Subject: Mobile moxibustion robot

We make treatment equipment for traditional Chinese medicine and sell it to clinics through dealers. Their therapists spend hours holding burning moxa over a patient and breathe the smoke. We want a robot arm on a trolley that does this beside the couch. We expect to sell 200 a year, and dealers must be able to service it with ordinary tools.

It burns our standard roll, 40 mm across and 150 mm long with a 5 mm centre hole, from end to end without attention. It works 30 to 100 mm from the skin, up to 800 mm from the arm's upright axis, with the skin 600 to 900 mm above the floor. It tilts by 15 degrees to follow the body. No ash may fall on the patient, no hot part may be within a fingertip's reach, and the skin must stay below 45 °C. Treatment rooms have no flue, so the smoke must be cleaned on board.

The arm carries 3.5 kg in all, burner included, on an ISO 9409-1-50-4-M6 flange, because we plan other heads. Each joint turns at 180 degrees a second.

One nurse moves the trolley through an 800 mm doorway. It weighs at most 150 kg. With the arm stretched out sideways it must not tip when pushed at the handle with 150 N. People will lean on the handle: allow 500 N downward.

It runs from a 220 V, 50 Hz socket and draws 300 W on average. Operator and patient can each stop it. After a stop or a power cut the burner must move clear of the patient by itself, and after a power cut smoke extraction continues for five minutes. It will be assessed to IEC 60601-1.

We assemble and test in our own hall and have a small machine shop. Nearby suppliers offer mouldings, forgings, sheet metal, extrusions, castings, printed parts, welding, gears, composites and circuit boards.

## Design

## What the couch asks of the arm

The wrist centre stands 160 mm above the flange, and the head's foot 150 mm below it. The worst reach is a stop at the highest skin and the widest gap, with the head lifted 250 mm: 900 + 100 + 310 + 250 = 1,560 mm. The shoulder axis is at 1,230 mm, so the wrist needs √(800² + 330²) = 865 mm. Links of 440 and 495 mm give 935 mm, and the elbow is still bent by about 45 degrees. The burner's 166 mm offset can point outward, which covers the tilt.

## Layout

| Choice | Taken | Alternative, and why it loses |
|---|---|---|
| Arm | Six rotary axes | A four-axis arm on a lift column cannot tilt the head. A linear axis with 800 mm of travel would overhang the 650 mm long trolley even when parked. |
| Smoke cleaning | In the cabinet | On the head, catalyst, cooler and filters weigh 2.9 + 0.9 + 1.2 = 5 kg, over the whole payload. |
| Roll | Stands on a pin, ember down | A clamped roll needs a motor to feed it. A standing roll sinks as it burns, and the ember stays 65 mm above the head's foot. |
| Smoke hose | Outside the arm | The largest joint has a 12 mm cable bore; the hose is 22 mm. |

The outside hose costs travel: the bare J1 turns ±360 degrees, but the controller must allow less with the hose fitted.

## Six joints from three cartridges

Each pair of joints shares a cast housing: shoulder, elbow and wrist. Every joint is a cartridge with a 100:1 strain-wave gear, frameless motor, crossed roller bearing, brake and two encoders. It is tested on the bench, then pushed into its housing.

With estimated masses and the head turned outward, J2 holds the stretched arm with (4 × 0.22 + 4 × 0.44 + 2 × 0.69 + 3 × 0.94 + 3.5 × 1.13) × 9.81 = 106 Nm. The motor column takes 75 % gear efficiency.

| Joints | Worst hold, Nm | Gear, average / peak | Motor, at the joint | Brake, at the joint |
|---|---|---|---|---|
| J1, J2 | 106 | 140 / 204 | 2 × 75 = 150 | 360 |
| J3, J4 | 46 | 52 / 107 | 0.73 × 75 = 55 | 190 |
| J5, J6 | 8 | 10 / 36 | 0.18 × 75 = 13.5 | 60 |

At 180 degrees a second the motors turn at 3,000 rpm. J2's average limit then takes 140 / 75 × 314 = 586 W of the motor's 600 W.

The link screws carry peak torque by friction. At J2, eight M6 on a 62 mm circle hold about 8 × 9 kN × 0.15 × 0.031 m = 335 Nm. The flexspline's eight M6 on 30 mm need 204 / (8 × 0.15 × 0.015) = 11.3 kN each, so they must be at least class 10.9. The upper arm is about 78 × 88 mm with 4.5 mm walls, and J2's peak stresses it to only about 6 MPa. Casting sets the wall, not strength. The bearings' tilting capacity must be confirmed with their supplier.

Each link is centred by a spigot and clocked by a dowel close beside it. The spigot has only 0.02 mm of play to either side, so with a round hole for the dowel some links would need fitting by hand, and again when a dealer changes a cartridge. The hole in the link is therefore a slot, 2 mm longer along the radius than across.

## Fire over a patient

Air enters through the ash cup and through eight holes in the heat shield, passes the ember and rises round the roll. It then goes down a pipe to a tar cup. A 12 mm hole sets the draught: 1 l/s gives 0.6 × (8.8 / 0.62)² = about 120 Pa. The blower comes last, so leaks draw inward.

Ash slides off a 50 degree mesh cone into a gutter of π × (34.5² − 22²) × 28 = 62 cm³, a third of the roll's volume. A small vibration motor helps it down.

A nylon guard below the cup has bars with 7.4 mm gaps, 8.5 mm deep from their lower edge to the steel. The sensors' opening, 26 mm wide, bares the cup's edge: it must be narrowed if a test finger reaches in. The guard is also the cup's cool handle. Two sensors lean in by 37 degrees and meet the burner's axis about 50 mm under the guard, inside the working range. They read skin temperature and distance.

The roll lifts out in its holder and is put out in a closed tube on the plinth.

## Smoke, power and stops

Heating 1.2 g/s of air by 280 K takes about 340 W, more than the whole power allowance. A heat exchanger returning 75 % brings that to 85 W. After the catalyst come a cooler, three filters and the blower.

Mains passes a filter, the main switch and an isolating transformer to a 48 V supply with a 144 Wh battery. At a stop the igniter is cut at once and the arm lifts the head by 250 mm. After 2 s the drives lose power and the brakes close. There are stops on the handle, on the touch screen and in the patient's hand. A release button frees J1 alone: its axis is upright, so the head can be swung aside but cannot sink.

Three cable strands run through the hollow shafts as far as the wrist, and one lead goes on to the tool flange. Hose and head conduit hang in loops, held by two straps and spaced by two clips.

## A trolley that stays upright

The 15 mm floor plate puts about 36 kg low down, and a ballast plate of the same thickness, welded under its middle, another 8 kg. The casters stand 550 mm apart, and with both on one side trailing inward the tipping line lies 243 mm from the middle. The stretched arm pulls with 106 Nm, or 113 Nm with its axis 30 mm off centre. At the budgeted 128 kg the push to tip is (128 × 9.81 × 0.243 − 113) / 1.146 = about 168 N, if the rest of the weight is centred. The whole may lie 16 mm off the middle before 150 N tips it. Without the ballast plate, at 120 kg, it would be about 151 N, which leaves nothing for an uneven load. Summed by piece the trolley comes to about 143 kg, so a much heavier plate could take it over 150 kg. Before release the first trolley must be weighed, and must come to between 128 and 150 kg.

Two aluminium brackets carry the handle. With 500 N at the grip, each front M5 screw pulls about 535 N, leaving the plastic inserts out of account.

## Materials and processes at 200 a year

| Pieces | Material | Process, and what it asks |
|---|---|---|
| Housings, upper arm, forearm | A356 | Sand cast round one core, joint seats machined; walls of 4 to 4.5 mm |
| Gear cases, output flanges | 7075-T6 | Turned, then drilled |
| Stator supports, base, hub, tool flange | 6061-T6 | Turned, then drilled; dowel slots milled |
| Rotor and output shafts | 42CrMo4 | Turned; diameters step down in assembly order |
| Domes, caps, handle, head covers, hose outlet | PC-ABS V0 | Injection moulded; drafted walls, bosses moulded in |
| Deck, plinth | ABS V0 | Vacuum formed, one-sided tools |
| Cabinet covers | ABS V0 | Cut flat, bent hot |
| Straps, clips, guard, sensor carrier | PA12 | Nylon powder printing; no tool for small, intricate pieces |
| Burner, ash cup, filter case | Stainless 304 | Laser cut, sawn or folded, then welded |
| Frame | S235 | Sawn tube and laser-cut plate, welded |

Gears, motors, bearings, brakes, encoders, supplies, blower, filters and casters are bought.

## Building and servicing

The frame is welded and coated first, then takes the smoke treatment, plinth, base and deck. The finished modules and links follow from the shoulder outward. The joint screws of upper arm and forearm are reached through round caps. The head is built separately and hung on four M6; its lower cover, which hides them, follows. Both electrical trays slide in from behind. In service the filters come out through the rear hatch, a coin opens the tar jar and a 15 degree turn frees the ash cup. Hex keys, cross-head drivers and spanners fit the screws and nuts. A cartridge change also means freeing cable contacts from their plugs, still to be tried with ordinary tools.

## Check against the brief

| Target | Verdict |
|---|---|
| 800 mm reach, skin at 600 to 900 mm | Met: 865 mm needed, 935 mm available; hose loops to be tested |
| 15 degree tilt | Met by J5's ±180 degrees; ash flow when tilted to be tested, as one side of the cone then slopes only 35 degrees, and the shaker run longer if ash stays |
| 3.5 kg, ISO flange | Flange met: four M6 on 50 mm. Gears, motors and brakes carry 3.5 kg, but the head, estimated at 3.45 kg, is too close to call; the bearings' tilting capacity is to be confirmed |
| 180 degrees/s | Met by motor rating; to be tested with hoses |
| 800 mm doorway | Met: 726 mm with casters swung out and the lead stowed; one nurse's push to be measured |
| 150 kg | Not shown: 128 kg budgeted, but about 143 kg summed by piece, only 7 kg under; to be weighed, and the arm plate lightened if it is over |
| 150 N at the handle | Met by estimate: about 168 N at 128 kg; to be tested |
| 500 N on the handle | Screws sufficient: 535 N each, proof load about 8 kN; bonded shells to be tested |
| 300 W average | Not shown: catalyst, blower, brakes, computer and screen take 85 + 48 + 30 + 25 + 8 = 196 W; motors and supply losses to be added, then measured |
| Clear after a stop or power cut | To be tested |
| Five minutes' extraction | Battery sufficient: 144 Wh at about 200 W lasts 43 minutes; to be tested |
| Whole roll, ash, smoke, hot parts, 45 °C skin | To be tested in full burns |
| Stops for operator and patient | Met: on handle and touch screen, and in the patient's hand on a 3 m lead |
| IEC 60601-1 | To be tested; its push acts up to 1.5 m high, where 168 N shrinks to 128 N, so stability must be worked out first, and the casters set wider if it falls short |

A weak spot that stays open: the head uses the whole payload, so nothing can be added to it. It must be weighed with roll, tar and its share of the hoses; over 3.5 kg, its bracket must be lightened.

design.py (build123d, millimetres) builds the pieces and their assembly, and ends with product, the parts list, where each made piece names the folder of its shop programs. Its other words: bodies: what moves as one, the first standing still; joins: how the copies of a body hold; joints: a tree, each at 0 in the pose drawn; couples: gears, screws, belts and cables; rolls: how it runs on the floor; cables: drawn only; order: each copy with the way it comes from, and how far; show: about six seconds of the product at work; along: threaded on before the wire is fixed; yearly: how many are made in a year; spec: the ratings, loads, sizes and flows of such a product; drives: what moves each axis; tools: tool points with their payload; unit: two parts of one bought reducer or screw; tolerances: datums, sizes and fits that matter, by piece. Part 1 of 5:

FILE: design.py
"""Mobile moxibustion robot: a six-axis arm of three double-joint modules on a trolley, with a burner head at its flange."""

import math
from bisect import bisect
from dataclasses import dataclass, replace
from functools import cache
from itertools import accumulate

from build123d import *


# ---------------------------------------------------------------- axes and pose
ARM_X, ARM_Y, ARM_Z = 30, -110, 1010  # middle of the arm's mounting face; the hoses come up on its left
SHOULDER_RISE, UPPER_ARM, FOREARM, WRIST_TO_FLANGE = 220, 440, 495, 160
SWING, LEAN, FOLD = -81.5, -3.5, 124  # J1 from +x, J2 from upright, J3 from straight
PITCH, TWIST = 181 - LEAN - FOLD, -9  # J5 keeps the head about upright; J6


@dataclass(frozen=True)
class Size:
    """One size of joint cartridge. z = 0 is the inner face of the output bearing, +z the way to the output."""
    n: int  # frame size of the strain-wave set
    barrel: float  # outside of the housing
    ring: tuple  # crossed roller bearing: outside, race, width
    ring_screws: tuple  # through the outer ring: circle, thread, length into the housing, length into the gear case
    case: float  # outside of the gear case, and its seat in the housing
    cup: tuple  # flexspline: outside, length, boss, thickness of the boss
    cup_screws: tuple  # circle, thread, length, count
    spline: tuple  # circular spline: outside, width
    spline_screws: tuple  # circle, thread, length, count, grip in the stator support
    flange: tuple  # output flange: outside, thickness, spigot
    link_screws: tuple  # circle, thread, length, count, web of the link
    shaft: tuple  # output shaft: pilot, tube, bore
    nose: float  # seat of the wave generator on the rotor shaft
    small: tuple  # bearings in the nose: number, outside, width
    main: tuple  # bearing in the stator support: number, bore, outside, width
    stator: tuple  # outside, bore, length over the windings, stack
    brake: tuple  # length, thread of its screws, torque in N m
    rating: tuple  # motor in W; continuous and peak torque at the joint in N m

    @property
    def mouth(self):
        """Where the circular spline meets the stator support."""
        return -self.cup[1]

    @property
    def tip(self):
        """End of the rotor shaft's nose."""
        return self.mouth + 2 * self.small[2]

    @property
    def bearing(self):
        """Rear face of the bearing in the stator support."""
        return self.mouth - 2 - self.main[3]

    @property
    def clamp(self):
        """Front face of that bearing, on which the retainer lies."""
        return self.bearing + self.main[3]

    @property
    def windings(self):
        """Front of the stator."""
        return self.bearing - 3

    @property
    def rear(self):
        """Rear face of the stator support."""
        return self.windings - self.stator[2] - 1

    @property
    def back(self):
        """Rear face of the brake."""
        return self.rear - self.brake[0]

    @property
    def tail(self):
        """Bore of the magnet ring on the output shaft."""
        return round(self.shaft[1] - 0.2, 1)

    @property
    def face(self):
        """The face that a link is bolted to."""
        return self.ring[2] + self.flange[1]

    @property
    def web(self):
        """Where the heads of the link's screws bear."""
        return self.face + self.link_screws[4]


# The motors are many-pole torque motors with wide rotors: 2, 0.73 and 0.18 N m continuous, wound for 0.135 N m/A
LARGE = Size(25, 134, (110, 82, 16), (100, 5, 30, 20), 90, (62, 32, 40, 6), (30, 6, 16, 8), (85, 10), (75, 4, 30, 16, 6), (76, 6, 30),
             (62, 6, 25, 8, 8), (20, 17, 12), 32, (6803, 26, 5), (6805, 25, 37, 7), (76, 50, 43, 32), (14, 3, 3.6), (600, 140, 204))
MIDDLE = Size(20, 106, (90, 66, 12), (82, 4, 25, 16), 75, (49, 28, 32, 5), (24, 5, 12, 8), (70, 8), (62, 3, 25, 16, 5), (60, 5, 24),
              (46, 5, 20, 8, 7), (15, 12, 9), 26, (6801, 21, 5), (6804, 20, 32, 7), (63, 44, 22, 15), (12, 2.5, 1.9), (250, 52, 107))
SMALL = Size(14, 82, (72, 52, 12), (65, 3, 25, 16), 59, (36, 22, 23, 3), (18, 4, 10, 6), (50, 6), (44, 3, 20, 8, 5), (46, 4, 18),
             (36, 4, 16, 6, 6), (11, 10, 7), 22, (6800, 19, 5), (6803, 17, 26, 5), (50, 30, 17, 8), (10, 2.5, 0.6), (100, 10, 36))
RATIO = 100
CASE_FLANGE, SEAM_GAP, SEAT_RING = 5, 1.5, 13  # flange of the gear case; start of a link's skirt; length of a housing's seat
PRESS, SLIP, PILOT, SNUG = 0.06, 0.04, 0.02, 0.01  # on the diameter: a press fit, a slip or bonded fit, a close pilot, the seat of a ball bearing
NOSE_FLAT, BRAKE_FLAT = 0.5, 0.8  # on the rotor shaft: they drive the wave generator and the brake disc
REBATE, LIP_SQUEEZE = (1, 1.2), 0.35  # under the gear case's flange, for the seam ring: width, height; of the lip seal in the link
RETAINER, RETAINER_LAP, RETAINER_RIM, RETAINER_GAP = 1.5, 1, 6, 0.1  # clamps the motor bearing: thickness; reach over its outer ring, and beyond it; left under it for the screws to draw
RETAINER_SCREWS, RETAINER_M, RETAINER_L = 4, 2, 5
SHIM, PRELOAD = 1, (0.4, 3.4, 2.5, 5)  # wave spring of the nose bearings: bore and outside over the shaft, fitted and free height
RING_SCREWS, SPIGOT, SEAL = 8, 3, 2  # screws of a cartridge; height of its spigot; section of its lip seal
ENCODER_D, ENCODER_CIRCLE, ENCODER_STACK = 56, 49, 8
DRIVER_D, DRIVER_BORE, BOARD, DRIVER_RISE = 58, 9, 1.6, 14
DRIVER_ROOM = {LARGE: (17.6, 28), MIDDLE: (17.6, 28), SMALL: (9.8, 20)}  # a mated plug, Micro-Fit 3.0 or in the wrist JST XH; the gap between the boards, in which its wires turn
DRIVER_PLUGS = {"trunk": (5, 19.5), "link": (5, -19.5), "motor": (-22.5, 0), "encoder": (20, 10), "brake": (20, -10)}
PITCH_OF = {2: 0.4, 2.5: 0.45, 3: 0.5, 4: 0.7, 5: 0.8, 6: 1, 8: 1.25, 12: 1.75}
CLEAR = {2: 2.5, 2.5: 2.9, 3: 3.4, 4: 4.5, 5: 5.5, 6: 6.6, 8: 9}
PLASTIC_PILOT = {2.9: 2.3, 4.2: 3.4}  # for thread-forming screws
HEAD_OF = {2.5: 4.5, 3: 5.5, 4: 7, 5: 8.5, 6: 10, 8: 13}  # ISO 4762


@dataclass(frozen=True)
class Module:
    """A double-joint housing. The axes cross at its origin; the barrel's joint lies toward -y, the neck's toward -z."""
    size: Size
    barrel: float  # to z = 0 of the cartridge in the barrel
    neck: float  # to z = 0 of the cartridge in the neck
    cut: float  # to the slanted face, along the barrel
    dome: tuple  # to the crown of the dome; radius of its edge
    wall: float
    rows: tuple  # the neck: distance down, lean toward the dome, diameter


# The shoulder's neck runs on under the deck, so that the motor of J1 ends below its lean
SHOULDER = Module(LARGE, 56, 188, 84, (136, 32), 4.5, ((15, 34, 124), (48, 36, 122), (67, 27, 121), (84, 11, 127), (100, 2, 132), (112, 0, 134), (150, 0, 134)))
ELBOW = Module(MIDDLE, 51, 135, 64, (108, 24), 4, ((10, 9, 98), (42, 9, 99), (60, 6, 101), (76, 2, 104), (90, 0, 106), (110, 0, 106)))
WRIST = Module(SMALL, 46, 116, 46, (76, 16), 4, ((8, 3, 76), (35, 3, 77), (55, 2, 79), (75, 0, 82), (92, 0, 82)))
SLANT, DOME_WALL = 28, 2.5  # of the face that carries a dome
LUG_D, LUG_SEAT, LUG_FLOOR = 9, 3, 4  # the two bosses of a dome: how far they sink into the housing; under the screw's head
DRAFT, HEAD_DRAFT = 1, 0.6  # of the mouldings; of the tall wall of the head

# Links: rows of distance along the link, outer and inner side, half the depth, fullness
UPPER_SIDE, FORE_SIDE, FORE_ROOT = -152, -112, 246  # seats of the round caps
UPPER_ROWS = ((8, -149, -61, 64, 3.2), (60, -149, -61, 62, 3.2), (120, -149, -63, 57, 3.2), (220, -149, -67, 50, 3.2), (315, -149, -71, 44, 3.2),
              (390, -149, -71, 44, 3.2), (UPPER_ARM - 8, -149, -69, 47, 3.2))
FORE_ROWS = ((152, -49, 43, 46, 2), (186, -65, 18, 45, 2.1), (220, -85, -20, 41, 2.2), (250, -97, -41, 37, 2.3), (310, -106, -51, 34, 2.5),
             (400, -108, -53, 32, 2.6), (FOREARM - 5, -108, -53, 32, 2.6))
CAP_LARGE, CAP_MIDDLE, CAP_SMALL, CAP_HEIGHT = 114, 88, 74, 6
LINK_WALL, CAP_RING, SPOT_FACE = 4.5, 8, 1.5  # cast walls; ring under a cap; depth of the spot faces in a web
BASE_D, BASE_FLANGE, BASE_CIRCLE, BASE_POCKET = 170, 12, 150, 78  # under the deck
BASE_PIN, BASE_SLOT_L = 5, 7  # one dowel locates the base in a reamed hole; the other only clocks it, in a radial slot of this length
# Tool flange to ISO 9409-1-50-4-M6
TOOL_CIRCLE, TOOL_BOSS, TOOL_PROUD, TOOL_RECESS, TOOL_DEEP, TOOL_THICK, TOOL_PILOT = 50, 63, 6.5, 31.5, 6.2, 12, 62
# Hose straps: along the link, width, thickness; eyes for the smoke hose and the conduit
HOSE_D, CONDUIT_D, LEAD_D, SCREEN_LEAD_D = 22, 16, 12, 7
GLAND_M, SMALL_GLAND, GLAND_PITCH, GLAND_THREAD = 20, 16, 1.5, 9  # threads of the mains lead's gland, and of those of the conduit and the screen's lead
ARM_STRAP, ELBOW_STRAP = (352, 22, 5), (94, 18, 5)
ARM_EYES, ELBOW_EYES = ((-70, -141), (-52, -162)), ((-70, 31), (-50, 54))
CLIP_W, CLIP_WALL, CLIP_PITCH, CLIP_UNDER = 8, 2.5, 28, 45  # two clips space hose and conduit: one so far under the arm's strap, one over the outlet
CLIP_AT, CLIP_TURN = (-134, 31, 1254), (51, -14, 83)
# Hose and conduit hang through these points: a slack loop for J1 and J2, an arch for J3, a sag for the wrist
# Over the outlet they stand high enough to bend by three diameters
HOSE_LOOP, HOSE_RISE = ((-151, -56, 1273), (-150, -190, 1130), (-185, -300, 1140)), ((-260, -320, 1230), (-235, -235, 1345), (-170, -110, 1420))
HOSE_ARCH, HOSE_SAG = ((-100, 0, 1680), (80, 100, 1730), (140, 15, 1795)), ((20, -350, 1595), (30, -430, 1570), (75, -550, 1515))
CONDUIT_LOOP = ((-187, -71, 1264), (-190, -165, 1125), (-190, -265, 1120))
CONDUIT_RISE, CONDUIT_ARCH = ((-225, -295, 1190), (-245, -195, 1270), (-190, -105, 1410)), ((-120, 5, 1695), (20, 90, 1690), (115, -55, 1750))
CONDUIT_SAG = ((100, -310, 1595), (115, -430, 1545), (130, -545, 1450))
LEAD_ARCH, LEAD_FALL = ((-150, 85, 1230), (-210, 20, 1200)), ((-295, 100, 870), (-345, 135, 810), (-425, 190, 600), (-445, 235, 130))
PLUG_AT, PLUG_H = (-440, 380), 20  # on the floor

# ---------------------------------------------------------------- head: origin on the flange, z up, x toward the burner
BURNER_X, HEAD_D, TAIL_D, SKIN = 166, 166, 82, 3
SHELL_TOP, LID_TOP, BAND_FOOT, BOWL_FOOT, MOUTH_FOOT, MOUTH_D = 234, 243, -48, -106, -142.5, 104
GUARD_TOP, GUARD_FOOT = -143.5, -150  # the pale rim under the mouth
BOWL_KNEE, BOWL_ROUND = -80, 24
CHIN_ROWS = ((-TAIL_D / 2, 21), (12, 24), (45, 31), (80, 58), (114, 84), (134, 88))  # along the tail, depth under the band
NOTCH_W, NOTCH_DEEP = 76, 14  # the dip in the front of the shell, which the lid fills
VENT_W, VENT_H, VENT_PITCH, VENT_FIRST, VENT_ROWS, VENT_X = 4, 32, 46, 42, 4, 10
GRILLE_AT, GRILLE_W, GRILLE_SLOT, GRILLE_PITCH, GRILLE_ROWS = (-20, -24), 16, 2.4, 4.8, 4  # in the band's right side, from the burner's axis
CAMERA_X, CAMERA_D, CAMERA_FOOT, CAMERA_SEAT = -8, 40, -79, -54
POD_W, POD_BACK, POD_FOOT = 36, 37, -147  # the sensor carrier in the front of the mouth
SENSOR_AT, SENSOR_YS, SENSOR_TILT, SENSOR_D, SENSOR_L = (42, -143), (-6, 6), 37, 9, 8  # both lean in, to the skin under the ember
BRACKET, BURNER_PLATE, TAPPED_PLATE = 8, 2, 5
GASKET, GASKET_GAP, SPACER = 2, 1.6, (4.3, 7)  # the screws squeeze the gaskets until they clamp on spacers: bore, outside
BURNER_D, PIPE_D, TUBE_WALL, BURNER_FOOT, BURNER_TOP, BURNER_HOLE, DRAUGHT_D = 48, 20, 1, -96, 188, 74, 12
SHIELD_D, SHIELD_FOOT, AIR_Z, AIR_D, AIR_HOLES = 68, -110, -22, 10, 8
PIPE_AT, BARB_AT, FERRULE_AT, BARB_SEAT = (BURNER_X - 56, 0), (62, -20), (62, 22), 18
EMBER_Z, MOXA_D, MOXA_L, MOXA_BORE, PIN_D, PIN_L = -85, 40, 150, 5, 3, 60  # the roll glows at its foot
IGNITER_D, IGNITER_THREAD, IGNITER_TIP, IGNITER_SEAT, IGNITER_HEAD = 4, 6, 9, 5.5, 18  # its tip from the burner's axis; seat and head from the tube
SPOKES, SPOKE_W, GRATE_R, GRATE_HUB = 6, 2, 22, 9
LEG_W, HOLDER_SHEET, KNOB_D, KNOB_THREAD = 10, 1.5, 25, 6  # of the holder that the roll is lifted out by
CUP_D, CUP_FOOT, CUP_TOP, CUP_FLOOR, CHIMNEY_D, CHIMNEY_H = 71, -140, -94, 1, 44, 28  # the gutter round the chimney holds 62 cm3, all the ash of a roll
SCREEN_SLOPE, SCREEN_TIP, SCREEN_T, SCREEN_COLLAR = 50, 8, 0.5, 6  # steeper than ash can lie; its flat tip stands under the hub of the grate
BAYONET_ANGLES, BAYONET_TURN, BAYONET_Z, BAYONET_PIN, BAYONET_SLOT = (60, 180, -60), 15, -101, (4, 4), 5  # pin: diameter, length
GUARD_PLATE, GUARD_WINDOW, GUARD_BOSS, GUARD_VENT, GUARD_REACH, GUARD_VIEW = 2.5, 41, 7, 7, 33, 26  # the last two: where the sensors' opening begins, and its width
BAR_W, BAR_H, BAR_PITCH, BARS = 1.6, 5, 9, 4  # no fingertip passes between them
TONGUE, DETENT_D, DETENT_H, DETENT_DEEP, DETENT_ANGLES = (1.8, 8, 16), 6, 4.5, 0.6, (90, -90)  # tongue: thickness, width, length; each presses with 4 N, and 0.6 N m turns the cup
SHAKER_D, SHAKER_L, SHAKER_THREAD, SHAKER_ANGLE = 18, 32, 6, -110
JAR_D, JAR_BORE, JAR_THREAD, JAR_PITCH, JAR_FOOT, JAR_SLOT = 29, 18, 24, 1.5, -96, 3
JAR_GRIP, JAR_SEAL_BORE, DRAIN_D = 8.5, 16, 14  # end of the jar's thread over its shoulder; the drain drips clear of the seal
HOOD_H, TAR_H, TAR_FLOOR, TROUGH_WALL = 18, 33, 16, 3
PROBE_D, PROBE_L, PROBE_THREAD, PROBE_ALONG = 12, 14, 5, 11  # the two sensors in the tar cup's sides; how far they stand from its screws
BOSS_R, BOSS_D, FLOOR, THROAT_D, MOUTH_WALL, MOUTH_FLANGE = 76, 6, 4, 82, 2.5, 5
AUX_L, AUX_W, AUX_R, AUX_HOLES, AUX_RISE = 60, 28, 3, 53, 8
AUX_PLUGS = {"supply": (-18.75, 9), "heater": (-7.25, 9), "blower": (3.75, 9), "fan": (14.5, 10), "light": (22.75, 10),
             "bus": (-23.5, -10), "thermometer": (-16, -10), "distance": (-8, -10), "draught": (0, -10), "flue": (23.5, -10)}

# ---------------------------------------------------------------- cabinet
WIDTH, DEPTH, CORNER, COVER = 420, 430, 60, 4
STRAIGHT = DEPTH / 2 - CORNER  # the sides are flat so far to either side of the middle
RIM, RIM_KNEE, RIM_SLOPE = 1022, -140, 20.5  # in front; where it begins to rise; its rise
RIM_REAR = RIM + (STRAIGHT - RIM_KNEE) * math.tan(math.radians(RIM_SLOPE))
BAND_FRONT, BAND_REAR, BAND_LOW, BAND_KNEE, SEAM = 10, 95, 900, 848, 1
HANDLE_REAR, HANDLE_TOP, HANDLE_UNDER, HANDLE_WALL, GRIP_SLOT = 312, 1146, 1090, 3.5, (270, 236, 274)
DECK_FRONT, DECK_REAR, DECK_WALL, DECK_HOLE = -74, 313, 3, 142  # along its slope, from the knee of the rim; no finger enters the gap round the neck
DECK_CROWN = ((-80, 50), (70, 70.5), (330, 24))
DECK_PLACE = Pos(0, RIM_KNEE, RIM - 4) * Rot(RIM_SLOPE, 0, 0)
OUTLET_AT, OUTLET_L, OUTLET_W, OUTLET_TOP = (-122, 88), 84, 32, 1178
OUTLET_BORES = ((-24, HOSE_D + 2), (3, SMALL_GLAND + 0.4), (23, LEAD_D + 1))  # along y, diameter
HOLDER_AT = (44, 1036)
LIGHT_Z, LIGHT_H, LIGHT_T, LIGHT_END = 859, 9, 2, -128
LED_TAPE = (280, 4.6, 2)  # in a slot behind the light strip
PLATE_Z, PLATE_W, PLATE_H, PLATE_T = 937, 300, 84, 2
# The foot
CASTER_H, WHEEL_D, CASTER_TRAIL, CASTER_X, CASTER_YS = 128, 100, 32, 275, (-290, 230)
FLOOR_T, FLOOR_W, FLOOR_WAIST, FLOOR_Y, FLOOR_R = 15, 620, 510, (-325, 265), 35
FLOOR_TOP = CASTER_H + FLOOR_T
BALLAST = (-215, 215, -115, 45, 10)  # a second plate under the first, between the front air window and the blower's outlet: its sides, its corners
PLINTH_FOOT, PLINTH_TOP, PLINTH_WALL, PLINTH_POST, PLINTH_X, PLINTH_YS = 116, 186, 3, 40, 244, (-230, 150, 230)
SNUFFER_L, SNUFFER_FOOT = 380, 2  # the holder with a burning roll is stood in it, and its cap shuts the air off
COVER_FOOT = PLINTH_TOP + SEAM
TUBE, FRAME_WALL, POST_Y, TOP_T = 30, 4, 130, 12
POST_X = WIDTH / 2 - COVER - TUBE / 2
RAIL_ZS, SHEET, TRAY_W, TRAY_D, TRAY_LIP, TRAY_FLANGE = (545, 775), 2, 348, 290, 20, (330, 24)
COVER_ZS, BAND_Y = (260, 640, 830, 945), 53
RIB_X, RIB_T, RIB_Y = 165, 10, 100
HATCH = (250, 250, 560, 14)  # opening: width, foot, top, overlap
STOP_AT, RELEASE_AT, STOP_WAY, SWITCH_AT, RESET_AT = (178, 220), (176, 266), (176, 176), (100, 955), (50, 955)
HANDLE_XS, HANDLE_YS, HANDLE_PLATE = (50, 150), (168, 196), 10  # screws from the arm plate: the inner into inserts, the outer into two brackets
SCREEN, SCREEN_FOOT, SCREEN_GLAND_AT = (254, 174, 30), 665, (110, 600)  # the hand-held touch screen: width, height, thickness
SCREEN_STOP_X, SCREEN_ENABLE = -95, (70, 110, 5)  # on its top edge: a stop button; the enabling switch from, to, high
HAND_STOP, HAND_STOP_AT, HAND_GLAND_AT, HAND_LEAD_D = (28, 72), (-58, 602), (-24, 636), 5  # the patient's stop: its grip across and long; where its tail lies on the back
CRADLE_L, CRADLE_WALL, CRADLE_FOOT, CRADLE_BARB = 30, 2, 15, 0.7
POCKET_L, POCKET_WALL, POCKET_BOSS = 65, 3, 10  # it stands in two corner pockets on the back
FILTER_AT, FILTER_W, FILTER_H, FILTER_L, FILTER_LIP = (62, -40), 180, 140, 192, 18
FILTER_STAGES, FILTER_PLAY, FILTER_LID, FILTER_FOAM, FILTER_GAP = (40, 60, 50), 0.5, 4, 5, 3.2  # the lid squeezes its foam to the gap

# ---------------------------------------------------------------- frames of the links, as posed
AT_SHOULDER = Pos(ARM_X, ARM_Y, ARM_Z + SHOULDER_RISE) * Rot(0, 0, SWING)
AT_UPPER = AT_SHOULDER * Rot(0, LEAN, 0)
AT_FORE = AT_UPPER * Pos(0, 0, UPPER_ARM) * Rot(0, FOLD, 0)
AT_ELBOW = AT_FORE * Rot(0, 180, 0)
AT_WRIST = AT_FORE * Pos(0, 0, FOREARM) * Rot(0, PITCH + 180, 0)
AT_HEAD = AT_WRIST * Pos(0, 0, -WRIST_TO_FLANGE) * Rot(0, 0, -TWIST)


# ---------------------------------------------------------------- sketches and lofts
def outline(points, plane=Plane.XY):
    """A closed outline; a third number rounds that corner."""
    with BuildSketch() as flat:
        Polygon(*[p[:2] for p in points], align=None)
        for p in points:
            if len(p) > 2 and p[2]:
                fillet(flat.vertices().sort_by_distance((*p[:2], 0))[0], p[2])
    return plane * flat.sketch


def disc(d, plane=Plane.XY, at=(0, 0)):
    with BuildSketch(plane) as flat:
        with Locations(at):
            Circle(d / 2)
    return flat.sketch


def slab(x0, x1, y0, y1, r=0, plane=Plane.XY):
    """A rectangle by its sides; r rounds all corners, or (those at y0, those at y1)."""
    low, high = r if isinstance(r, tuple) else (r, r)
    return outline([(x0, y0, low), (x1, y0, low), (x1, y1, high), (x0, y1, high)], plane)


def lean(height, draft=DRAFT):
    """How far a drafted wall moves over a height."""
    return height * math.tan(math.radians(draft))


def level(z):
    return Plane.XY.offset(z)


def section(x, y0, y1, z0, z1, n, mid, slope, side):
    """The outline across X at x: y0 to y1 wide at height mid, z0 to z1 high. n: 2 an ellipse, 3 full. Both halves lean in from mid by slope, the draft."""
    y, half, edges = (y0 + y1) / 2, (y1 - y0) / 2, []
    for high in (z1 - mid, z0 - mid):
        inward = min(slope * abs(high), 0.6 * half)
        turns = [k * math.pi / 400 for k in range(401)]
        rise = [abs(math.sin(t)) ** (2 / n) if 0 < k < 400 else 0 for k, t in enumerate(turns)]
        fine = [Vector(x, y + (half - inward * r) * math.copysign(abs(math.cos(t)) ** (2 / n), math.cos(t)), mid + high * r) for t, r in zip(turns, rise)]
        run = [0, *accumulate((b - a).length for a, b in zip(fine, fine[1:]))]
        spots = [(bisect(run, s := run[-1] * k / 12) - 1, s) for k in range(1, 12)]
        points = [fine[0], *(fine[i] + (fine[i + 1] - fine[i]) * ((s - run[i]) / (run[i + 1] - run[i])) for i, s in spots), fine[-1]]
        ways = [Vector(0, -inward, way * high).normalized() * (run[-1] / 12) for way in (1, -1)]
        edges.append(Edge.make_spline(points, ways, parameters=list(range(13)), scale=False))
    return Wire([edges[side < 0], Edge.make_line((x, y0, mid), (x, y1, mid))] if side else edges)


def even(rows, count):
    """Rows at even steps, on curves that pass through the given ones and never overshoot them."""
    steps = [math.hypot(b[0] - a[0], max(abs(v - u) for u, v in zip(a[1:5], b[1:5]))) for a, b in zip(rows, rows[1:])]
    rates = [[(v - u) / h for u, v in zip(a, b)] for a, b, h in zip(rows, rows[1:], steps)]
    slopes = [rates[0], *([2 * p * q / (p + q) if p * q > 0 else 0 for p, q in zip(a, b)] for a, b in zip(rates, rates[1:])), rates[-1]]
    out = []
    for i in range(count):
        s, k = i * sum(steps) / (count - 1), 0
        while k < len(steps) - 1 and s > steps[k]:
            s, k = s - steps[k], k + 1
        t, h = s / steps[k], steps[k]
        out.append([(1 + 2 * t) * (1 - t) ** 2 * a + t * (1 - t) ** 2 * h * p + t * t * (3 - 2 * t) * b + t * t * (t - 1) * h * q
                    for a, b, p, q in zip(rows[k], rows[k + 1], slopes[k], slopes[k + 1])])
    return out


def inset(rows, wall):
    """The rows (x, y0, y1, z0, z1, ...) of the room inside a wall."""
    pairs = [(rows[max(k - 1, 0)], rows[min(k + 1, len(rows) - 1)]) for k in range(len(rows))]
    return [(r[0], *(r[i] + wall * math.hypot(1, (b[i] - a[i]) / (b[0] - a[0])) * (1 if i % 2 else -1) for i in range(1, 5)), *r[5:]) for r, (a, b) in zip(rows, pairs)]


def sections(rows, at, draft=0.0, side=0, count=20):
    """Faces to loft a smooth body along X of the plane at, through rows (x, y0, y1, z0, z1, n, mid)."""
    return [Face(at * section(*r, math.tan(math.radians(draft)), side)) for r in even(rows, count)]


ALONG_Z = Plane(origin=(0, 0, 0), x_dir=(0, 0, 1), z_dir=(-1, 0, 0))  # rows run up z and keep their y; the parting is x = 0


def link_sections(rows, wall=0.0):
    return sections(inset([(z, y0, y1, -half, half, n, 0) for z, y0, y1, half, n in rows], wall), ALONG_Z, 1.5)


def neck_sections(m, wall=0.0):
    """Round sections of a module's neck, from inside the barrel down to its face."""
    rows = [*m.rows, (m.neck - CASE_FLANGE - bool(wall), *m.rows[-1][1:])]
    rows = even(inset([(z, y - d / 2, y + d / 2, -d / 2, d / 2) for z, y, d in rows], wall), 20)
    return [Face(Wire([Edge.make_circle((y1 - y0) / 2, Plane((0, (y0 + y1) / 2, -z), x_dir=(0, 1, 0)))])) for z, y0, y1, *_ in rows]


def along_y(points, z=0.0):
    """Half a barrel about an axis along y at height z, from (radius, y, rounding). Its seam lies on the parting."""
    return outline(points, Plane((0, 0, z), x_dir=(0, 0, 1), z_dir=(-1, 0, 0)))


def axis_y(z=0.0):
    return Axis((0, 0, z), (0, 1, 0))


def slanted(m):
    """The face that carries a module's dome; its normal points into the dome."""
    a = math.radians(SLANT)
    return Plane((0, m.cut, 0), x_dir=(1, 0, 0), z_dir=(0, math.cos(a), math.sin(a)))


# ---------------------------------------------------------------- outer bodies
@cache
def module_body(m):
    r, face = m.size.barrel / 2, CASE_FLANGE - m.barrel
    with BuildPart() as body:
        revolve(along_y([(0, face), (r, face), (r, m.dome[0]), (0, m.dome[0])]), axis_y())
        loft(neck_sections(m))
        split(bisect_by=slanted(m), keep=Keep.BOTTOM)
    return body.part


@cache
def dome_body(m, wall=0.0):
    r, (end, edge) = m.size.barrel / 2 - wall, m.dome
    with BuildPart() as body:
        revolve(along_y([(0, 0), (r + lean(m.cut), 0), (r - lean(end - wall - 4 - m.cut), end - wall - 4, edge - wall), (r / 4, end - wall), (0, end - wall)]), axis_y())
        split(bisect_by=slanted(m), keep=Keep.TOP)
    return body.part


def barrel_outline(size, face, side, cap):
    """A link's barrel: from its skirt to the seat of its cap."""
    r = size.barrel / 2
    return [(0, face), (r, face), (r, side + r - cap / 2 + 3, 12), (cap / 2 + 1, side), (0, side)]


UPPER_FOOT, UPPER_HEAD, FORE_END = -SHOULDER.barrel - SEAM_GAP, -ELBOW.barrel - SEAM_GAP, -WRIST.barrel - SEAM_GAP
FORE_FOOT = ELBOW.neck + SEAM_GAP
ROOT_OUTLINE = [(0, FORE_FOOT), (MIDDLE.barrel / 2, FORE_FOOT), (MIDDLE.barrel / 2, 176, 80), (CAP_SMALL / 2 + 1, FORE_ROOT), (0, FORE_ROOT)]


@cache
def upper_arm_body():
    with BuildPart() as body:
        revolve(along_y(barrel_outline(LARGE, UPPER_FOOT, UPPER_SIDE, CAP_LARGE)), axis_y())
        loft(link_sections(UPPER_ROWS))
        revolve(along_y(barrel_outline(MIDDLE, UPPER_HEAD, UPPER_SIDE, CAP_MIDDLE), UPPER_ARM), axis_y(UPPER_ARM))
    return body.part


@cache
def forearm_body():
    with BuildPart() as body:
        revolve(outline(ROOT_OUTLINE, Plane.YZ), Axis.Z)
        loft(link_sections(FORE_ROWS))
        revolve(along_y(barrel_outline(SMALL, FORE_END, FORE_SIDE, CAP_SMALL), FOREARM), axis_y(FOREARM))
    return body.part


BURNER_AXIS = Axis((BURNER_X, 0, 0), (0, 0, 1))
BURNER_CUT = Plane((BURNER_X, 0, 0), x_dir=(1, 0, 0), z_dir=(0, -1, 0))


def keyhole(less=0.0, z=0.0):
    """The plan of the head: a round tail on the flange, joined to the round body."""
    with BuildSketch(level(z)) as plan:
        with Locations((BURNER_X / 2, 0)):
            SlotCenterToCenter(BURNER_X, TAIL_D - 2 * less)
        with Locations((BURNER_X, 0)):
            Circle(HEAD_D / 2 - less)
        fillet([v for v in plan.vertices() if 0 < v.X < BURNER_X], 8 + less)
    return plan.sketch


def chin_sections(wall=0.0):
    """Under the tail: a round end, then a keel that falls to the mouth."""
    r, (_, deep) = TAIL_D / 2 + lean(BAND_FOOT, HEAD_DRAFT) - wall, CHIN_ROWS[0]
    end = [(-r * math.sqrt(1 - f * f), r * f, (deep - wall) * f ** 0.6) for f in (0.15, 0.3, 0.5, 0.7, 0.85, 0.95, 1)]
    rows = end + [(x, r, deep - wall * 1.2) for x, deep in CHIN_ROWS[1:]]
    return sections([(x, -half, half, BAND_FOOT - deep, BAND_FOOT + 1, 2.8, BAND_FOOT) for x, half, deep in rows], Plane.XY, 1.5, -1, 26)


def cabinet_plan(less=0.0, z=0.0, rear=DEPTH / 2):
    return slab(less - WIDTH / 2, WIDTH / 2 - less, less - DEPTH / 2, rear - less, CORNER - less, level(z))


def deck_crown(wall):
    """Three points on the crown of the deck, or so far under it."""
    centre = Edge.make_three_point_arc(*DECK_CROWN).arc_center
    return [tuple(Vector(p) + (centre - Vector(p)).normalized() * wall)[:2] for p in DECK_CROWN]


@cache
def deck_body(wall=0.0):
    """In the deck's own frame: z = 0 is its lower edge."""
    half, high = WIDTH / 2 - COVER - 1 - wall, 80
    with BuildSketch(Plane.YZ) as crown:
        with BuildLine():
            arc = ThreePointArc(*deck_crown(wall))
            Polyline(arc @ 1, (DECK_CROWN[2][0], -1), (DECK_CROWN[0][0], -1), arc @ 0)
        make_face()
    with BuildPart() as body:
        loft([slab(-half, half, DECK_FRONT + wall * 1.15, DECK_REAR - wall, (CORNER - 4 - wall, 22 - wall)),
              slab(22 - half, half - 22, DECK_FRONT + 46 + wall * 1.15, DECK_REAR - 8 - wall, (CORNER - 14 - wall, 18 - wall), level(high))], ruled=True)
        extrude(crown.sketch, WIDTH, both=True, mode=Mode.INTERSECT)
        fillet(body.faces().sort_by(SortBy.AREA).filter_by(GeomType.CYLINDER)[-1].edges(), 8 - wall)
    return body.part


@cache
def handle_body(upper, less=0.0):
    """The upper or the lower shell of the handle; under the grip the back leans out from the cabinet. Both are open toward the deck."""
    front, (slot_w, slot_front, slot_rear), end = STRAIGHT + SEAM, GRIP_SLOT, HANDLE_TOP if upper else ARM_Z
    draft, knee = lean(abs(end - HANDLE_UNDER)), STRAIGHT + (HANDLE_TOP - RIM_REAR) / math.tan(math.radians(RIM_SLOPE))
    with BuildPart() as body:
        if upper:
            loft([cabinet_plan(less, HANDLE_UNDER, HANDLE_REAR), cabinet_plan(less + draft, HANDLE_TOP - less, HANDLE_REAR)], ruled=True)
            fillet(body.edges().group_by(Axis.Z)[-1], 9 - less)
            side = [(knee + 3, HANDLE_TOP + 1 - less), (front + lean(RIM_REAR - less - HANDLE_UNDER), RIM_REAR - 1.07 * less)]
        else:
            loft([cabinet_plan(less, HANDLE_UNDER, HANDLE_REAR - 0.6 * less), cabinet_plan(less + draft, ARM_Z + less, DEPTH / 2 + 0.6 * less)], ruled=True)
            side = [(front + draft, ARM_Z)]
        extrude(outline([(front, HANDLE_UNDER), (DEPTH, HANDLE_UNDER), (DEPTH, side[0][1]), *side], Plane.YZ), WIDTH, both=True, mode=Mode.INTERSECT)
        loft([slab(-slot_w / 2 - more, slot_w / 2 + more, slot_front - more, slot_rear + more, 16 + more, level(z)) for z, more in ((HANDLE_UNDER, less), (end, less + draft))], ruled=True, mode=Mode.SUBTRACT)
    return body.part


# Side views of the three covers: y, z, rounding
FRONT_VIEW = ((-DEPTH, COVER_FOOT), (BAND_FRONT, COVER_FOOT), (BAND_FRONT, BAND_LOW, 110), (STRAIGHT, ARM_Z), (STRAIGHT, RIM_REAR), (RIM_KNEE, RIM, 80), (-DEPTH, RIM))
BAND_VIEW = ((BAND_FRONT + SEAM, COVER_FOOT), (BAND_REAR, COVER_FOOT), (BAND_REAR, BAND_KNEE, 70), (STRAIGHT, BAND_LOW), (DEPTH, BAND_LOW),
             (DEPTH, ARM_Z - SEAM), (STRAIGHT, ARM_Z - SEAM), (BAND_FRONT + SEAM, BAND_LOW - SEAM / 2, 109))
REAR_VIEW = ((BAND_REAR + SEAM, COVER_FOOT), (DEPTH, COVER_FOOT), (DEPTH, BAND_LOW - SEAM), (STRAIGHT, BAND_LOW - SEAM), (BAND_REAR + SEAM, BAND_KNEE - SEAM / 2, 69))


@cache
def cover_body(view):
    with BuildPart() as body:
        extrude(cabinet_plan(), HANDLE_TOP)
        extrude(cabinet_plan(COVER), HANDLE_TOP, mode=Mode.SUBTRACT)
        extrude(outline(view, Plane.YZ), WIDTH, both=True, mode=Mode.INTERSECT)
    return body.part


# ---------------------------------------------------------------- holes and turned sections
@dataclass(frozen=True)
class Holes:
    """Like holes in one face, whose normal points out of the metal. head: (d, depth) of a counterbore, or (d,) of a countersink."""
    face: Plane
    spots: tuple
    d: float
    depth: float
    kind: str = "drill"  # or tap, ream
    blind: bool = False
    head: tuple = ()
    fine: float = 0  # the pitch, if it is not coarse

    @property
    def pitch(self):
        return self.fine or PITCH_OF[self.d]

    @property
    def pilot(self):
        """Diameter and depth of the drilled hole."""
        if self.kind == "tap":
            return round((self.d - self.pitch + 0.01) * 10) / 10 if self.d != 2.5 else 2.05, self.depth + 2 * self.pitch * self.blind
        return (self.d - 0.2, self.depth + 0.8 * self.blind) if self.kind == "ream" else (self.d, self.depth)

    def places(self, down=0.0):
        """A place on each hole, so far under the face."""
        return [self.face.location * Pos(x, y, -down) for x, y in self.spots]

    def threads(self):
        return [{"male": False, "d": self.d, "pitch": self.pitch, "from": list(a.position), "to": list(b.position)} for a, b in zip(self.places(), self.places(self.depth))]


HANG, STAND = (Align.CENTER, Align.CENTER, Align.MAX), (Align.CENTER, Align.CENTER, Align.MIN)


def bore(*sets, over=0.0):
    """Cuts the holes in the piece being built; over clears a curved face."""
    for h in sets:
        with Locations(*h.places(-over)):
            Cylinder(h.d / 2, h.depth + over, align=HANG, mode=Mode.SUBTRACT)
            if h.blind and h.kind != "drill":
                Cylinder(h.pilot[0] / 2, h.pilot[1] + over, align=HANG, mode=Mode.SUBTRACT)
            if len(h.head) == 2:
                Cylinder(h.head[0] / 2, h.head[1] + over, align=HANG, mode=Mode.SUBTRACT)
        if len(h.head) == 1:
            with Locations(*h.places()):
                Cone(h.d / 2, h.head[0] / 2, (h.head[0] - h.d) / 2, align=HANG, mode=Mode.SUBTRACT)


def core_pilots(face, spots, screw, depth):
    """Moulded holes for thread-forming screws, with draft."""
    for at in spots:
        with Locations(face), Locations(at):
            Cone(PLASTIC_PILOT[screw] / 2 - lean(depth, HEAD_DRAFT) + 0.05, PLASTIC_PILOT[screw] / 2 + 0.05, depth, align=HANG, mode=Mode.SUBTRACT)


def ring_of(d, count, first=0.0, at=(0, 0)):
    return polar(d / 2, [first + k * 360 / count for k in range(count)], at)


def polar(r, angles, at=(0, 0)):
    return tuple((at[0] + r * math.cos(math.radians(a)), at[1] + r * math.sin(math.radians(a))) for a in angles)


def grid(xs, ys):
    return tuple((x, y) for x in xs for y in ys)


def under(z):
    """A face at height z that looks down; its y runs against the piece's."""
    return Plane((0, 0, z), x_dir=(1, 0, 0), z_dir=(0, 0, -1))


def flipped(spots):
    return tuple((x, -y) for x, y in spots)


def facing(origin, normal):
    """An upright face; its y is the piece's z."""
    return Plane(origin, x_dir=(-normal[1], normal[0], 0), z_dir=normal)


def tapped(face, spots, m, grip):
    """Blind threads for screws that go in by grip."""
    return Holes(face, spots, m, grip + 2 * PITCH_OF[m], "tap", True)


def chamfered(points):
    """The corners of a section (radius, z, chamfer), with the chamfers worked in."""
    out = []
    for k, p in enumerate(points):
        here = Vector(*p[:2])
        ends = [Vector(*q[:2]) for q in (points[k - 1], points[(k + 1) % len(points)])]
        out += [tuple(here + (end - here).normalized() * p[2])[:2] for end in ends] if len(p) > 2 else [p]
    return out


def turned(points):
    return outline(chamfered(points), Plane.XZ)


def sleeve(inside, outside, z0, z1, edge=0.3):
    """The section of a plain ring."""
    return [(inside / 2, z1, edge), (outside / 2, z1, edge), (outside / 2, z0, edge), (inside / 2, z0, edge)]


def hull(*circles):
    """A band drawn tight round circles, given anticlockwise as middle, radius, middle, radius, ..."""
    ring = list(zip(circles[::2], circles[1::2]))
    pairs = list(zip(ring, ring[1:] + ring[:1]))
    normals = [math.degrees(math.atan2(b[1] - a[1], b[0] - a[0]) - math.acos((ra - rb) / math.dist(a, b))) for (a, ra), (b, rb) in pairs]
    with BuildSketch() as flat:
        with BuildLine():
            for k, ((a, ra), (b, rb)) in enumerate(pairs):
                before, after = normals[k - 1], normals[k]
                ThreePointArc(*polar(ra, (before, before + (after - before) % 360 / 2, after), a))
                Line(*polar(ra, [after], a), *polar(rb, [after], b))
        make_face()
    return flat.sketch


# ---------------------------------------------------------------- standard parts
@cache
def make_cap_screw(m, length):
    """ISO 4762."""
    with BuildPart() as screw:
        revolve(turned([(0, m), (HEAD_OF[m] / 2, m, m / 10), (HEAD_OF[m] / 2, 0), (m / 2, 0), (m / 2, -length, m * 0.12), (0, -length)]), Axis.Z)
        with BuildSketch(level(m)):
            RegularPolygon({2.5: 2, 3: 2.5, 4: 3, 5: 4, 6: 5, 8: 6}[m] / 2, 6, major_radius=False)
        extrude(amount=-0.55 * m, mode=Mode.SUBTRACT)
    return screw.part


@cache
def make_flat_screw(m, length):
    """ISO 10642."""
    with BuildPart() as screw:
        revolve(turned([(0, 0), (1.12 * m, 0), (m / 2, -0.62 * m), (m / 2, -length, m / 10), (0, -length)]), Axis.Z)
        with BuildSketch():
            RegularPolygon({2: 1.3, 3: 2, 4: 2.5}[m] / 2, 6, major_radius=False)
        extrude(amount=-0.44 * m, mode=Mode.SUBTRACT)
    return screw.part


@cache
def make_button_screw(m, length):
    """ISO 7380."""
    with BuildPart() as screw:
        revolve(turned([(0, 0.55 * m), (0.39 * m, 0.55 * m), (0.86 * m, 0.22 * m), (0.95 * m, 0.08 * m), (0.95 * m, 0), (m / 2, 0), (m / 2, -length, m * 0.12), (0, -length)]), Axis.Z)
        with BuildSketch(level(0.55 * m)):
            RegularPolygon({4: 2.5, 5: 3}[m] / 2, 6, major_radius=False)
        extrude(amount=-0.33 * m, mode=Mode.SUBTRACT)
    return screw.part


@cache
def make_tapping_screw(d, length):
    """Pan head, for plastics."""
    r = 0.95 * d
    with BuildPart() as screw:
        revolve(turned([(0, 0.83 * d), (0.62 * d, 0.83 * d), (r, 0.48 * d), (r, 0), (d / 2, 0), (d / 2, 0.8 * d - length), (d / 10, -length), (0, -length)]), Axis.Z)
        with BuildSketch(level(0.83 * d)):
            Rectangle(d, d / 4)
            Rectangle(d / 4, d)
        extrude(amount=-0.45 * d, mode=Mode.SUBTRACT)
    return screw.part

def make_set_screw(m, length):
    """ISO 4026."""
    with BuildPart() as screw:
        revolve(turned([(0, 0), (m / 2, 0), (m / 2, -length, m * 0.12), (0, -length)]), Axis.Z)
        with BuildSketch():
            RegularPolygon(m / 4, 6, major_radius=False)
        extrude(amount=-0.6 * m, mode=Mode.SUBTRACT)
    return screw.part


@cache
def make_dowel(d, length):
    """ISO 2338."""
    with BuildPart() as pin:
        revolve(turned([(0, length), (d / 2, length, d / 10), (d / 2, 0, d / 10), (0, 0)]), Axis.Z)
    return pin.part


NYLON = 1.8  # insert of a lock nut M4


@cache
def make_nut(m, insert=0.0):
    """ISO 4032, or ISO 10511 with the height of its nylon insert."""
    flats, high = HEAD_OF[m], 0.8 * m
    with BuildPart() as nut:
        with BuildSketch():
            RegularPolygon(flats / 2, 6, major_radius=False)
        extrude(amount=high)
        revolve(turned([(0, high), (0.58 * flats, high, 0.08 * flats), (0.58 * flats, 0, 0.08 * flats), (0, 0)]), Axis.Z, mode=Mode.INTERSECT)
        if insert:
            revolve(turned([(0, high + insert), (flats / 2 - 0.2, high + insert, 0.5), (flats / 2 - 0.2, high), (0, high)]), Axis.Z)
        bore(Holes(level(high + insert), ((0, 0),), m, high + insert))
    return nut.part


def make_bush(inside, outside, z0, z1):
    """A heat-set insert, a spacer, a washer or a roll of moxa."""
    with BuildPart() as bush:
        revolve(turned([p[:2] for p in sleeve(inside, outside, z0, z1)]), Axis.Z)
    return bush.part


@cache
def make_standoff(m, flats, height, stud):
    """Hexagon pillar, male below z = 0 and female at the top."""
    with BuildPart() as pillar:
        with BuildSketch():
            RegularPolygon(flats / 2, 6, major_radius=False)
        extrude(amount=height)
        Cylinder(m / 2, stud, align=HANG)
        bore(Holes(level(height), ((0, 0),), m, min(3 * m, height - 0.5)))
    return pillar.part


def standoff_threads(m, flats, height, stud):
    return [male(m, 0, -stud), *Holes(level(height), ((0, 0),), m, min(3 * m, height - 0.5), "tap").threads()]


def male(m, z0, z1, pitch=0):
    return {"male": True, "d": m, "pitch": pitch or PITCH_OF[m], "from": [0, 0, z0], "to": [0, 0, z1]}


def female(m, z0, z1, pitch=0):
    return {**male(m, z0, z1, pitch), "male": False}


@cache
def make_bearing_ring(bore_d, outside, width, inner):
    """One ring of a sealed ball bearing; the outer carries the balls and seals."""
    shoulder = bore_d + 0.32 * (outside - bore_d)
    with BuildPart() as ring:
        if inner:
            revolve(turned([(bore_d / 2, width, 0.3), (shoulder / 2, width), (shoulder / 2, 0), (bore_d / 2, 0, 0.3)]), Axis.Z)
        else:
            gap, land = shoulder / 2 + 0.03, outside / 2 - 0.16 * (outside - bore_d)
            revolve(turned([(gap, width - 0.3), (land, width - 0.3), (land, width), (outside / 2, width, 0.3), (outside / 2, 0, 0.3), (land, 0), (land, 0.3), (gap, 0.3)]), Axis.Z)
    return ring.part


# ---------------------------------------------------------------- joint cartridge
def ring_spots(s):
    return ring_of(s.ring_screws[0], RING_SCREWS, 22.5)


def keeper_spots(s):
    return ring_of(s.ring_screws[0], 2)


def spline_spots(s):
    return ring_of(s.spline_screws[0], s.spline_screws[3])


def cup_spots(s):
    return ring_of(s.cup_screws[0], s.cup_screws[3])


def link_spots(s):
    return ring_of(s.link_screws[0], s.link_screws[3], 180 / s.link_screws[3])


def dowel_of(s):
    """The pin that clocks a link: where, diameter, length."""
    d = s.link_screws[1] - 1
    return ((s.link_screws[0] / 2, 0),), d, 2 * d + 4


def spline_seat(s):
    """Where the heads of the spline screws bear."""
    return s.mouth - s.spline_screws[4] + s.spline_screws[2]


def brake_screws(s):
    """Where, thread, length, and the brake's flange under their heads."""
    m = s.brake[1]
    return ring_of((s.stator[0] + s.case - 1) / 2, 4, 45), m, 10 if m == 3 else 8, 4 if m == 3 else 3


def gear_case_section(s):
    r, pilot, seat, end = s.cup[0] / 2 + 0.6, s.ring[1] / 2 + 3, s.spline[0] / 2, s.mouth + s.spline[1]
    return [(r, -1.5, 0.3), (pilot, -1.5), (pilot, 0, 0.3), (s.ring[0] / 2, 0, 0.3), (s.ring[0] / 2, REBATE[1] - CASE_FLANGE),
            (s.ring[0] / 2 - REBATE[0], REBATE[1] - CASE_FLANGE), (s.ring[0] / 2 - REBATE[0], -CASE_FLANGE, 0.2), ((s.case - SLIP) / 2, -CASE_FLANGE),
            ((s.case - SLIP) / 2, end - 2.5, 0.5), (seat, end - 2.5, 0.3), (seat, end), (r, end, 0.3)]


def gear_case_holes(s):
    m, small = s.ring_screws[1], s.spline_screws[1]
    return [Holes(level(0), ring_spots(s), CLEAR[m], CASE_FLANGE), Holes(level(0), keeper_spots(s), m, CASE_FLANGE, "tap"),
            Holes(level(-1.5), spline_spots(s), CLEAR[small], -1.5 - s.mouth - s.spline[1], head=(HEAD_OF[small] + 0.5, -1.5 - spline_seat(s)))]


def make_gear_case(s):
    """Joins the output bearing to the circular spline, and seats the cartridge in its housing."""
    with BuildPart() as case:
        revolve(turned(gear_case_section(s)), Axis.Z)
        bore(*gear_case_holes(s))
    return case.part


LEAD_NOTCH = (6, 5)  # in the rim of the stator support: width, depth
LEAD_WAY = (9, 5)  # along brake and read head; the leads lie in it while the cartridge is pushed through its seat


def lead_way(s):
    return slab(-LEAD_WAY[0] / 2, LEAD_WAY[0] / 2, -s.case, LEAD_WAY[1] - (s.case - 1) / 2, 2)


def retainer_holes(s):
    return Holes(level(s.clamp + RETAINER), ring_of(s.main[2] + RETAINER_RIM - 1, RETAINER_SCREWS, 45), CLEAR[RETAINER_M], RETAINER, head=(2.24 * RETAINER_M,))


def retainer_outline(s):
    """It clamps the motor bearing's outer ring against its shoulder. That bearing alone locates the rotor, both ways."""
    return plate_of(disc(s.main[2] + 2 * RETAINER_RIM), [((0, 0), s.main[2] - 2 * RETAINER_LAP)])


def make_retainer(s):
    return make_flat(retainer_outline(s), s.clamp, RETAINER, retainer_holes(s))


def make_preload_spring(s):
    """The nose bearings float on the output shaft, and it takes up their play. Its waves are left out"""
    return make_bush(s.shaft[1] + PRELOAD[0], s.shaft[1] + PRELOAD[1], s.tip, s.tip + PRELOAD[2])


def shim_size(s):
    """DIN 988: bore, outside."""
    return s.shaft[1], s.shaft[1] + (7 if s is LARGE else 6)


def make_shim(s):
    """Backs the wave spring, on the shoulder of the output shaft."""
    return make_bush(*shim_size(s), s.tip + PRELOAD[2], s.tip + PRELOAD[2] + SHIM)


def stator_support_section(s):
    r, seat, main, stator = (s.case - 1) / 2, s.spline[0] / 2, (s.main[2] - SNUG) / 2, s.stator[0] / 2 + SLIP / 2
    shoulder, recess, floor = s.windings - (s.stator[2] - s.stator[3]) / 2, s.main[2] / 2 + RETAINER_RIM + 0.2, s.clamp - RETAINER_GAP
    return [(main, floor, 0.3), (recess, floor), (recess, s.mouth, 0.3), (seat, s.mouth), (seat, s.mouth + 2, 0.3), (r, s.mouth + 2, 0.5), (r, s.rear, 0.3), (stator, s.rear, 0.3), (stator, shoulder),
            (stator - 1.5, shoulder), (stator - 1.5, s.windings + 1), (main - 1.2, s.windings + 1, 0.3), (main - 1.2, s.bearing), (main, s.bearing)]


def stator_support_holes(s):
    spots, m, length, flange = brake_screws(s)
    return [tapped(level(s.mouth), spline_spots(s), s.spline_screws[1], s.spline_screws[4]),
            tapped(level(s.clamp - RETAINER_GAP), retainer_holes(s).spots, RETAINER_M, RETAINER_L - RETAINER - RETAINER_GAP), tapped(under(s.rear), spots, m, length - flange)]


def make_stator_support(s):
    with BuildPart() as support:
        revolve(turned(stator_support_section(s)), Axis.Z)
        bore(*stator_support_holes(s))
        extrude(slab(-LEAD_NOTCH[0] / 2, LEAD_NOTCH[0] / 2, -s.case, 0, plane=level(s.rear)), LEAD_NOTCH[1], mode=Mode.SUBTRACT)
    return support.part


def rotor_shaft_section(s):
    """From the nose: seats of the wave generator, the bearing, the rotor, the brake disc and the motor's magnet ring."""
    nose, seat, inside, pocket = (s.nose - SLIP) / 2, (s.main[1] + SNUG) / 2, s.shaft[1] / 2 + 0.5, (s.small[1] - SNUG) / 2
    rotor, brake, ring = ((s.main[1] - step - SLIP) / 2 for step in (1, 2, 3))
    collar, step, end = min(s.nose / 2 + 1.5, s.main[2] / 2 - RETAINER_LAP - 0.4), s.main[1] / 2 + 1.2, s.back - 2
    return [(pocket, s.tip, 0.3), (nose, s.tip, 0.3), (nose, s.mouth + 0.5), (collar, s.mouth + 0.5), (collar, s.mouth - 1.5), (step, s.mouth - 1.5),
            (step, s.clamp), (seat, s.clamp), (seat, s.bearing + 0.2, 0.2), (rotor, s.bearing + 0.2), (rotor, s.rear, 0.2), (brake, s.rear),
            (brake, s.back - 0.5), (ring, s.back - 0.5), (ring, end, 0.3), (inside, end), (inside, s.mouth - 0.4),
            (pocket - 1.2, s.mouth - 0.4), (pocket - 1.2, s.mouth), (pocket, s.mouth)]


def rotor_flats(s):
    """On the nose and on the brake's seat: distance from the axis, where it begins, and the end that it runs out at."""
    return ((s.nose - SLIP) / 2 - NOSE_FLAT, s.mouth + 1.5, s.tip), ((s.main[1] - 2 - SLIP) / 2 - BRAKE_FLAT, s.rear - 1, s.back - 2)


def make_rotor_shaft(s):
    with BuildPart() as shaft:
        revolve(turned(rotor_shaft_section(s)), Axis.Z)
        for x, start, end in rotor_flats(s):
            extrude(slab(x, s.nose, -s.nose, s.nose, plane=level(start)), end - start, mode=Mode.SUBTRACT)
    return shaft.part


def bore_flat(d, x, z0, z1):
    """Fills the side of a bore that meets a flat at x."""
    extrude(Pos(0, 0, z0) * (disc(d + 1) & slab(x + SLIP / 2, d, -d, d)), z1 - z0, dir=(0, 0, 1))


def output_shaft_section(s):
    """A hollow shaft for the cable, pressed into the output flange. It centres bearing and flexspline, slides into the two small bearings, and carries the output's magnet ring."""
    tight, pilot, tube, inside = (s.shaft[0] + PRESS) / 2, (s.shaft[0] - PILOT) / 2, (s.shaft[1] - PILOT) / 2, s.shaft[2] / 2
    top, end, tail, collar = s.face + SPIGOT, s.back - ENCODER_STACK + 1, (s.tail - SLIP) / 2, s.shaft[0] / 2 + 1.5
    shoulder = s.tip + PRELOAD[2] + SHIM
    return [(inside, top + 1.5, 0.5), (collar, top + 1.5, 0.3), (collar, top), (tight, top), (tight, s.ring[2] + 1), (pilot, s.ring[2] + 0.5), (pilot, 0.5 - s.cup[3]),
            (pilot - 0.1, -s.cup[3]), (pilot - 0.1, shoulder), (tube, shoulder), (tube, s.mouth), (tail, s.mouth - 0.5), (tail, end, 0.3), (inside, end, 0.5)]


def make_output_shaft(s):
    with BuildPart() as shaft:
        revolve(turned(output_shaft_section(s)), Axis.Z)
    return shaft.part


def output_flange_section(s):
    r, spigot, inside = s.flange[0] / 2, (s.flange[2] - SLIP) / 2, s.shaft[0] / 2
    return [(inside, s.face + SPIGOT, 0.3), (spigot, s.face + SPIGOT, 0.5), (spigot, s.face), (r, s.face, 0.3), (r, s.ring[2], 0.3), (inside, s.ring[2], 0.3)]


def output_flange_holes(s):
    spot, d, _ = dowel_of(s)
    return [Holes(level(s.face), link_spots(s), CLEAR[s.link_screws[1]], s.flange[1]), Holes(level(s.face), spot, d, s.flange[1], "ream")]


def make_output_flange(s):
    with BuildPart() as flange:
        revolve(turned(output_flange_section(s)), Axis.Z)
        bore(*output_flange_holes(s))
    return flange.part


def seam_ring_section(s):
    """Its lip lies in the rebate of the gear case, which shuts it in against the housing."""
    r, inside, top, ledge = (s.barrel - 1) / 2, s.ring[0] / 2 + 0.1, SEAM_GAP - 0.7, REBATE[1] - CASE_FLANGE
    return [(inside, top, 0.3), (r, top, 0.5), (r, -CASE_FLANGE, 0.5), (inside - REBATE[0], -CASE_FLANGE, 0.2), (inside - REBATE[0], ledge), (inside, ledge)]


def make_seam_ring(s):
    """The dark ring that shows between two links."""
    with BuildPart() as ring:
        revolve(turned(seam_ring_section(s)), Axis.Z)
    return ring.part


def make_lip_seal(s):
    """Bonded to the bearing's outer ring; its lip runs in the skirt of the link."""
    r, lip, z = (s.ring[0] + SLIP) / 2, s.ring[0] / 2 + SEAL + LIP_SQUEEZE, SEAM_GAP + 1.5
    with BuildPart() as seal:
        revolve(turned([(r, z), (lip, z), (lip, z + 1), (r + SEAL / 2, z + 4), (r, z + 4)]), Axis.Z)
    return seal.part


def race(s, play):
    r, mid = s.ring[1] / 2 + play, s.ring[2] / 2
    return [(r, s.ring[2]), (r, mid + 2.5), (r + 2.5, mid), (r, mid - 2.5), (r, 0)]


def make_roller_outer(s):
    r, pilot = s.ring[0] / 2, s.ring[1] / 2 + 3 - PILOT / 2
    with BuildPart() as ring:
        revolve(turned([(r, s.ring[2], 0.5), (r, 0, 0.3), (pilot, 0), (pilot, -1.2, 0.3), (s.ring[1] / 2 + 0.03, -1.2), *race(s, 0.03)[-2::-1]]), Axis.Z)
        bore(Holes(level(s.ring[2]), ring_spots(s) + keeper_spots(s), CLEAR[s.ring_screws[1]], s.ring[2]))
    return ring.part


def roller_threads(s):
    return [Holes(level(s.ring[2]), link_spots(s), s.link_screws[1], s.ring[2], "tap"), Holes(under(0), cup_spots(s), s.cup_screws[1], s.ring[2], "tap")]


def make_roller_inner(s):
    spot, d, _ = dowel_of(s)
    with BuildPart() as ring:
        revolve(turned([(s.shaft[0] / 2, s.ring[2], 0.3), *race(s, 0), (s.shaft[0] / 2, 0, 0.3)]), Axis.Z)
        bore(*roller_threads(s), Holes(level(s.ring[2]), spot, d, d - 0.5))
    return ring.part


def make_flexspline(s):
    r, boss, inside, wall = s.cup[0] / 2, s.cup[2] / 2, s.shaft[0] / 2, 0.6
    with BuildPart() as cup:
        revolve(turned([(inside, 0, 0.3), (boss, 0), (boss, -1), (r, -1, 1), (r, s.mouth + 0.5), (r - wall, s.mouth + 0.5), (r - wall, -1 - wall, 0.7),
                        (boss, -1 - wall), (boss, -s.cup[3]), (inside, -s.cup[3])]), Axis.Z)
        bore(Holes(level(0), cup_spots(s), CLEAR[s.cup_screws[1]], s.cup[3]))
    return cup.part


def make_circular_spline(s):
    with BuildPart() as ring:
        revolve(turned(sleeve(s.cup[0] + 0.2, s.spline[0] - PILOT, s.mouth, s.mouth + s.spline[1], 0.4)), Axis.Z)
        bore(Holes(level(s.mouth + s.spline[1]), spline_spots(s), CLEAR[s.spline_screws[1]], s.spline[1]))
    return ring.part


def make_wave_generator(s):
    """Cam and flexible bearing."""
    with BuildPart() as cam:
        revolve(turned(sleeve(s.nose, s.cup[0] - 1.3, s.mouth + 0.5, s.mouth + s.spline[1], 0.4)), Axis.Z)
        x, start, _ = rotor_flats(s)[0]
        bore_flat(s.nose, x, start + 0.3, s.mouth + s.spline[1] - 0.4)
    return cam.part


def make_stator(s):
    """The stack with an end winding on each side."""
    r, inside, top, ends = s.stator[0] / 2, s.stator[1] / 2, s.windings, (s.stator[2] - s.stator[3]) / 2
    with BuildPart() as stator:
        revolve(turned(sleeve(2 * inside, 2 * r, top - ends - s.stator[3], top - ends, 0.4)), Axis.Z)
        revolve(turned(sleeve(2 * inside + 3, 2 * r - 5, top - s.stator[2], top, 1.5)), Axis.Z)
    return stator.part


def make_rotor(s):
    """Magnets on a hub, whose nose bears on the inner ring of the bearing."""
    inside, top = s.main[1] - 1, s.windings - (s.stator[2] - s.stator[3]) / 2
    with BuildPart() as rotor:
        revolve(turned(sleeve(inside, s.main[1] + 2.4, top - 1, s.bearing)), Axis.Z)
        revolve(turned(sleeve(inside, s.stator[1] - 1, top - s.stator[3], top)), Axis.Z)
    return rotor.part


def brake_disc_outline(s, play):
    hub, disc_r = s.main[1] / 2 + 2 + play, 0.3 * s.case + play
    return [(hub, s.rear), (hub, s.rear - 2 + play), (disc_r, s.rear - 2 + play), (disc_r, s.rear - 3.5 - play), (hub, s.rear - 3.5 - play), (hub, s.back)]


def brake_threads(s):
    return Holes(under(s.back), ring_of(ENCODER_CIRCLE, 6), 2.5, 6, "tap")


def make_brake(s):
    """Magnet body, springs and armature; it closes the rear of the motor."""
    spots, m, _, flange = brake_screws(s)
    with BuildPart() as brake:
        revolve(turned([*brake_disc_outline(s, 0.15), ((s.case - 1) / 2, s.back, 0.5), ((s.case - 1) / 2, s.rear)]), Axis.Z)
        bore(Holes(under(s.back), spots, CLEAR[m], s.brake[0], head=(HEAD_OF[m] + 0.5, s.brake[0] - flange)), brake_threads(s))
        extrude(Pos(0, 0, s.back) * lead_way(s), s.brake[0], dir=(0, 0, 1), mode=Mode.SUBTRACT)
    return brake.part


def make_brake_disc(s):
    inside = s.main[1] / 2 - 1
    with BuildPart() as disc_part:
        revolve(turned([(inside, s.rear, 0.3), *brake_disc_outline(s, 0), (inside, s.back, 0.3)]), Axis.Z)
        x, start, _ = rotor_flats(s)[1]
        bore_flat(2 * inside, x, s.back + 0.3, start - 0.3)
    return disc_part.part
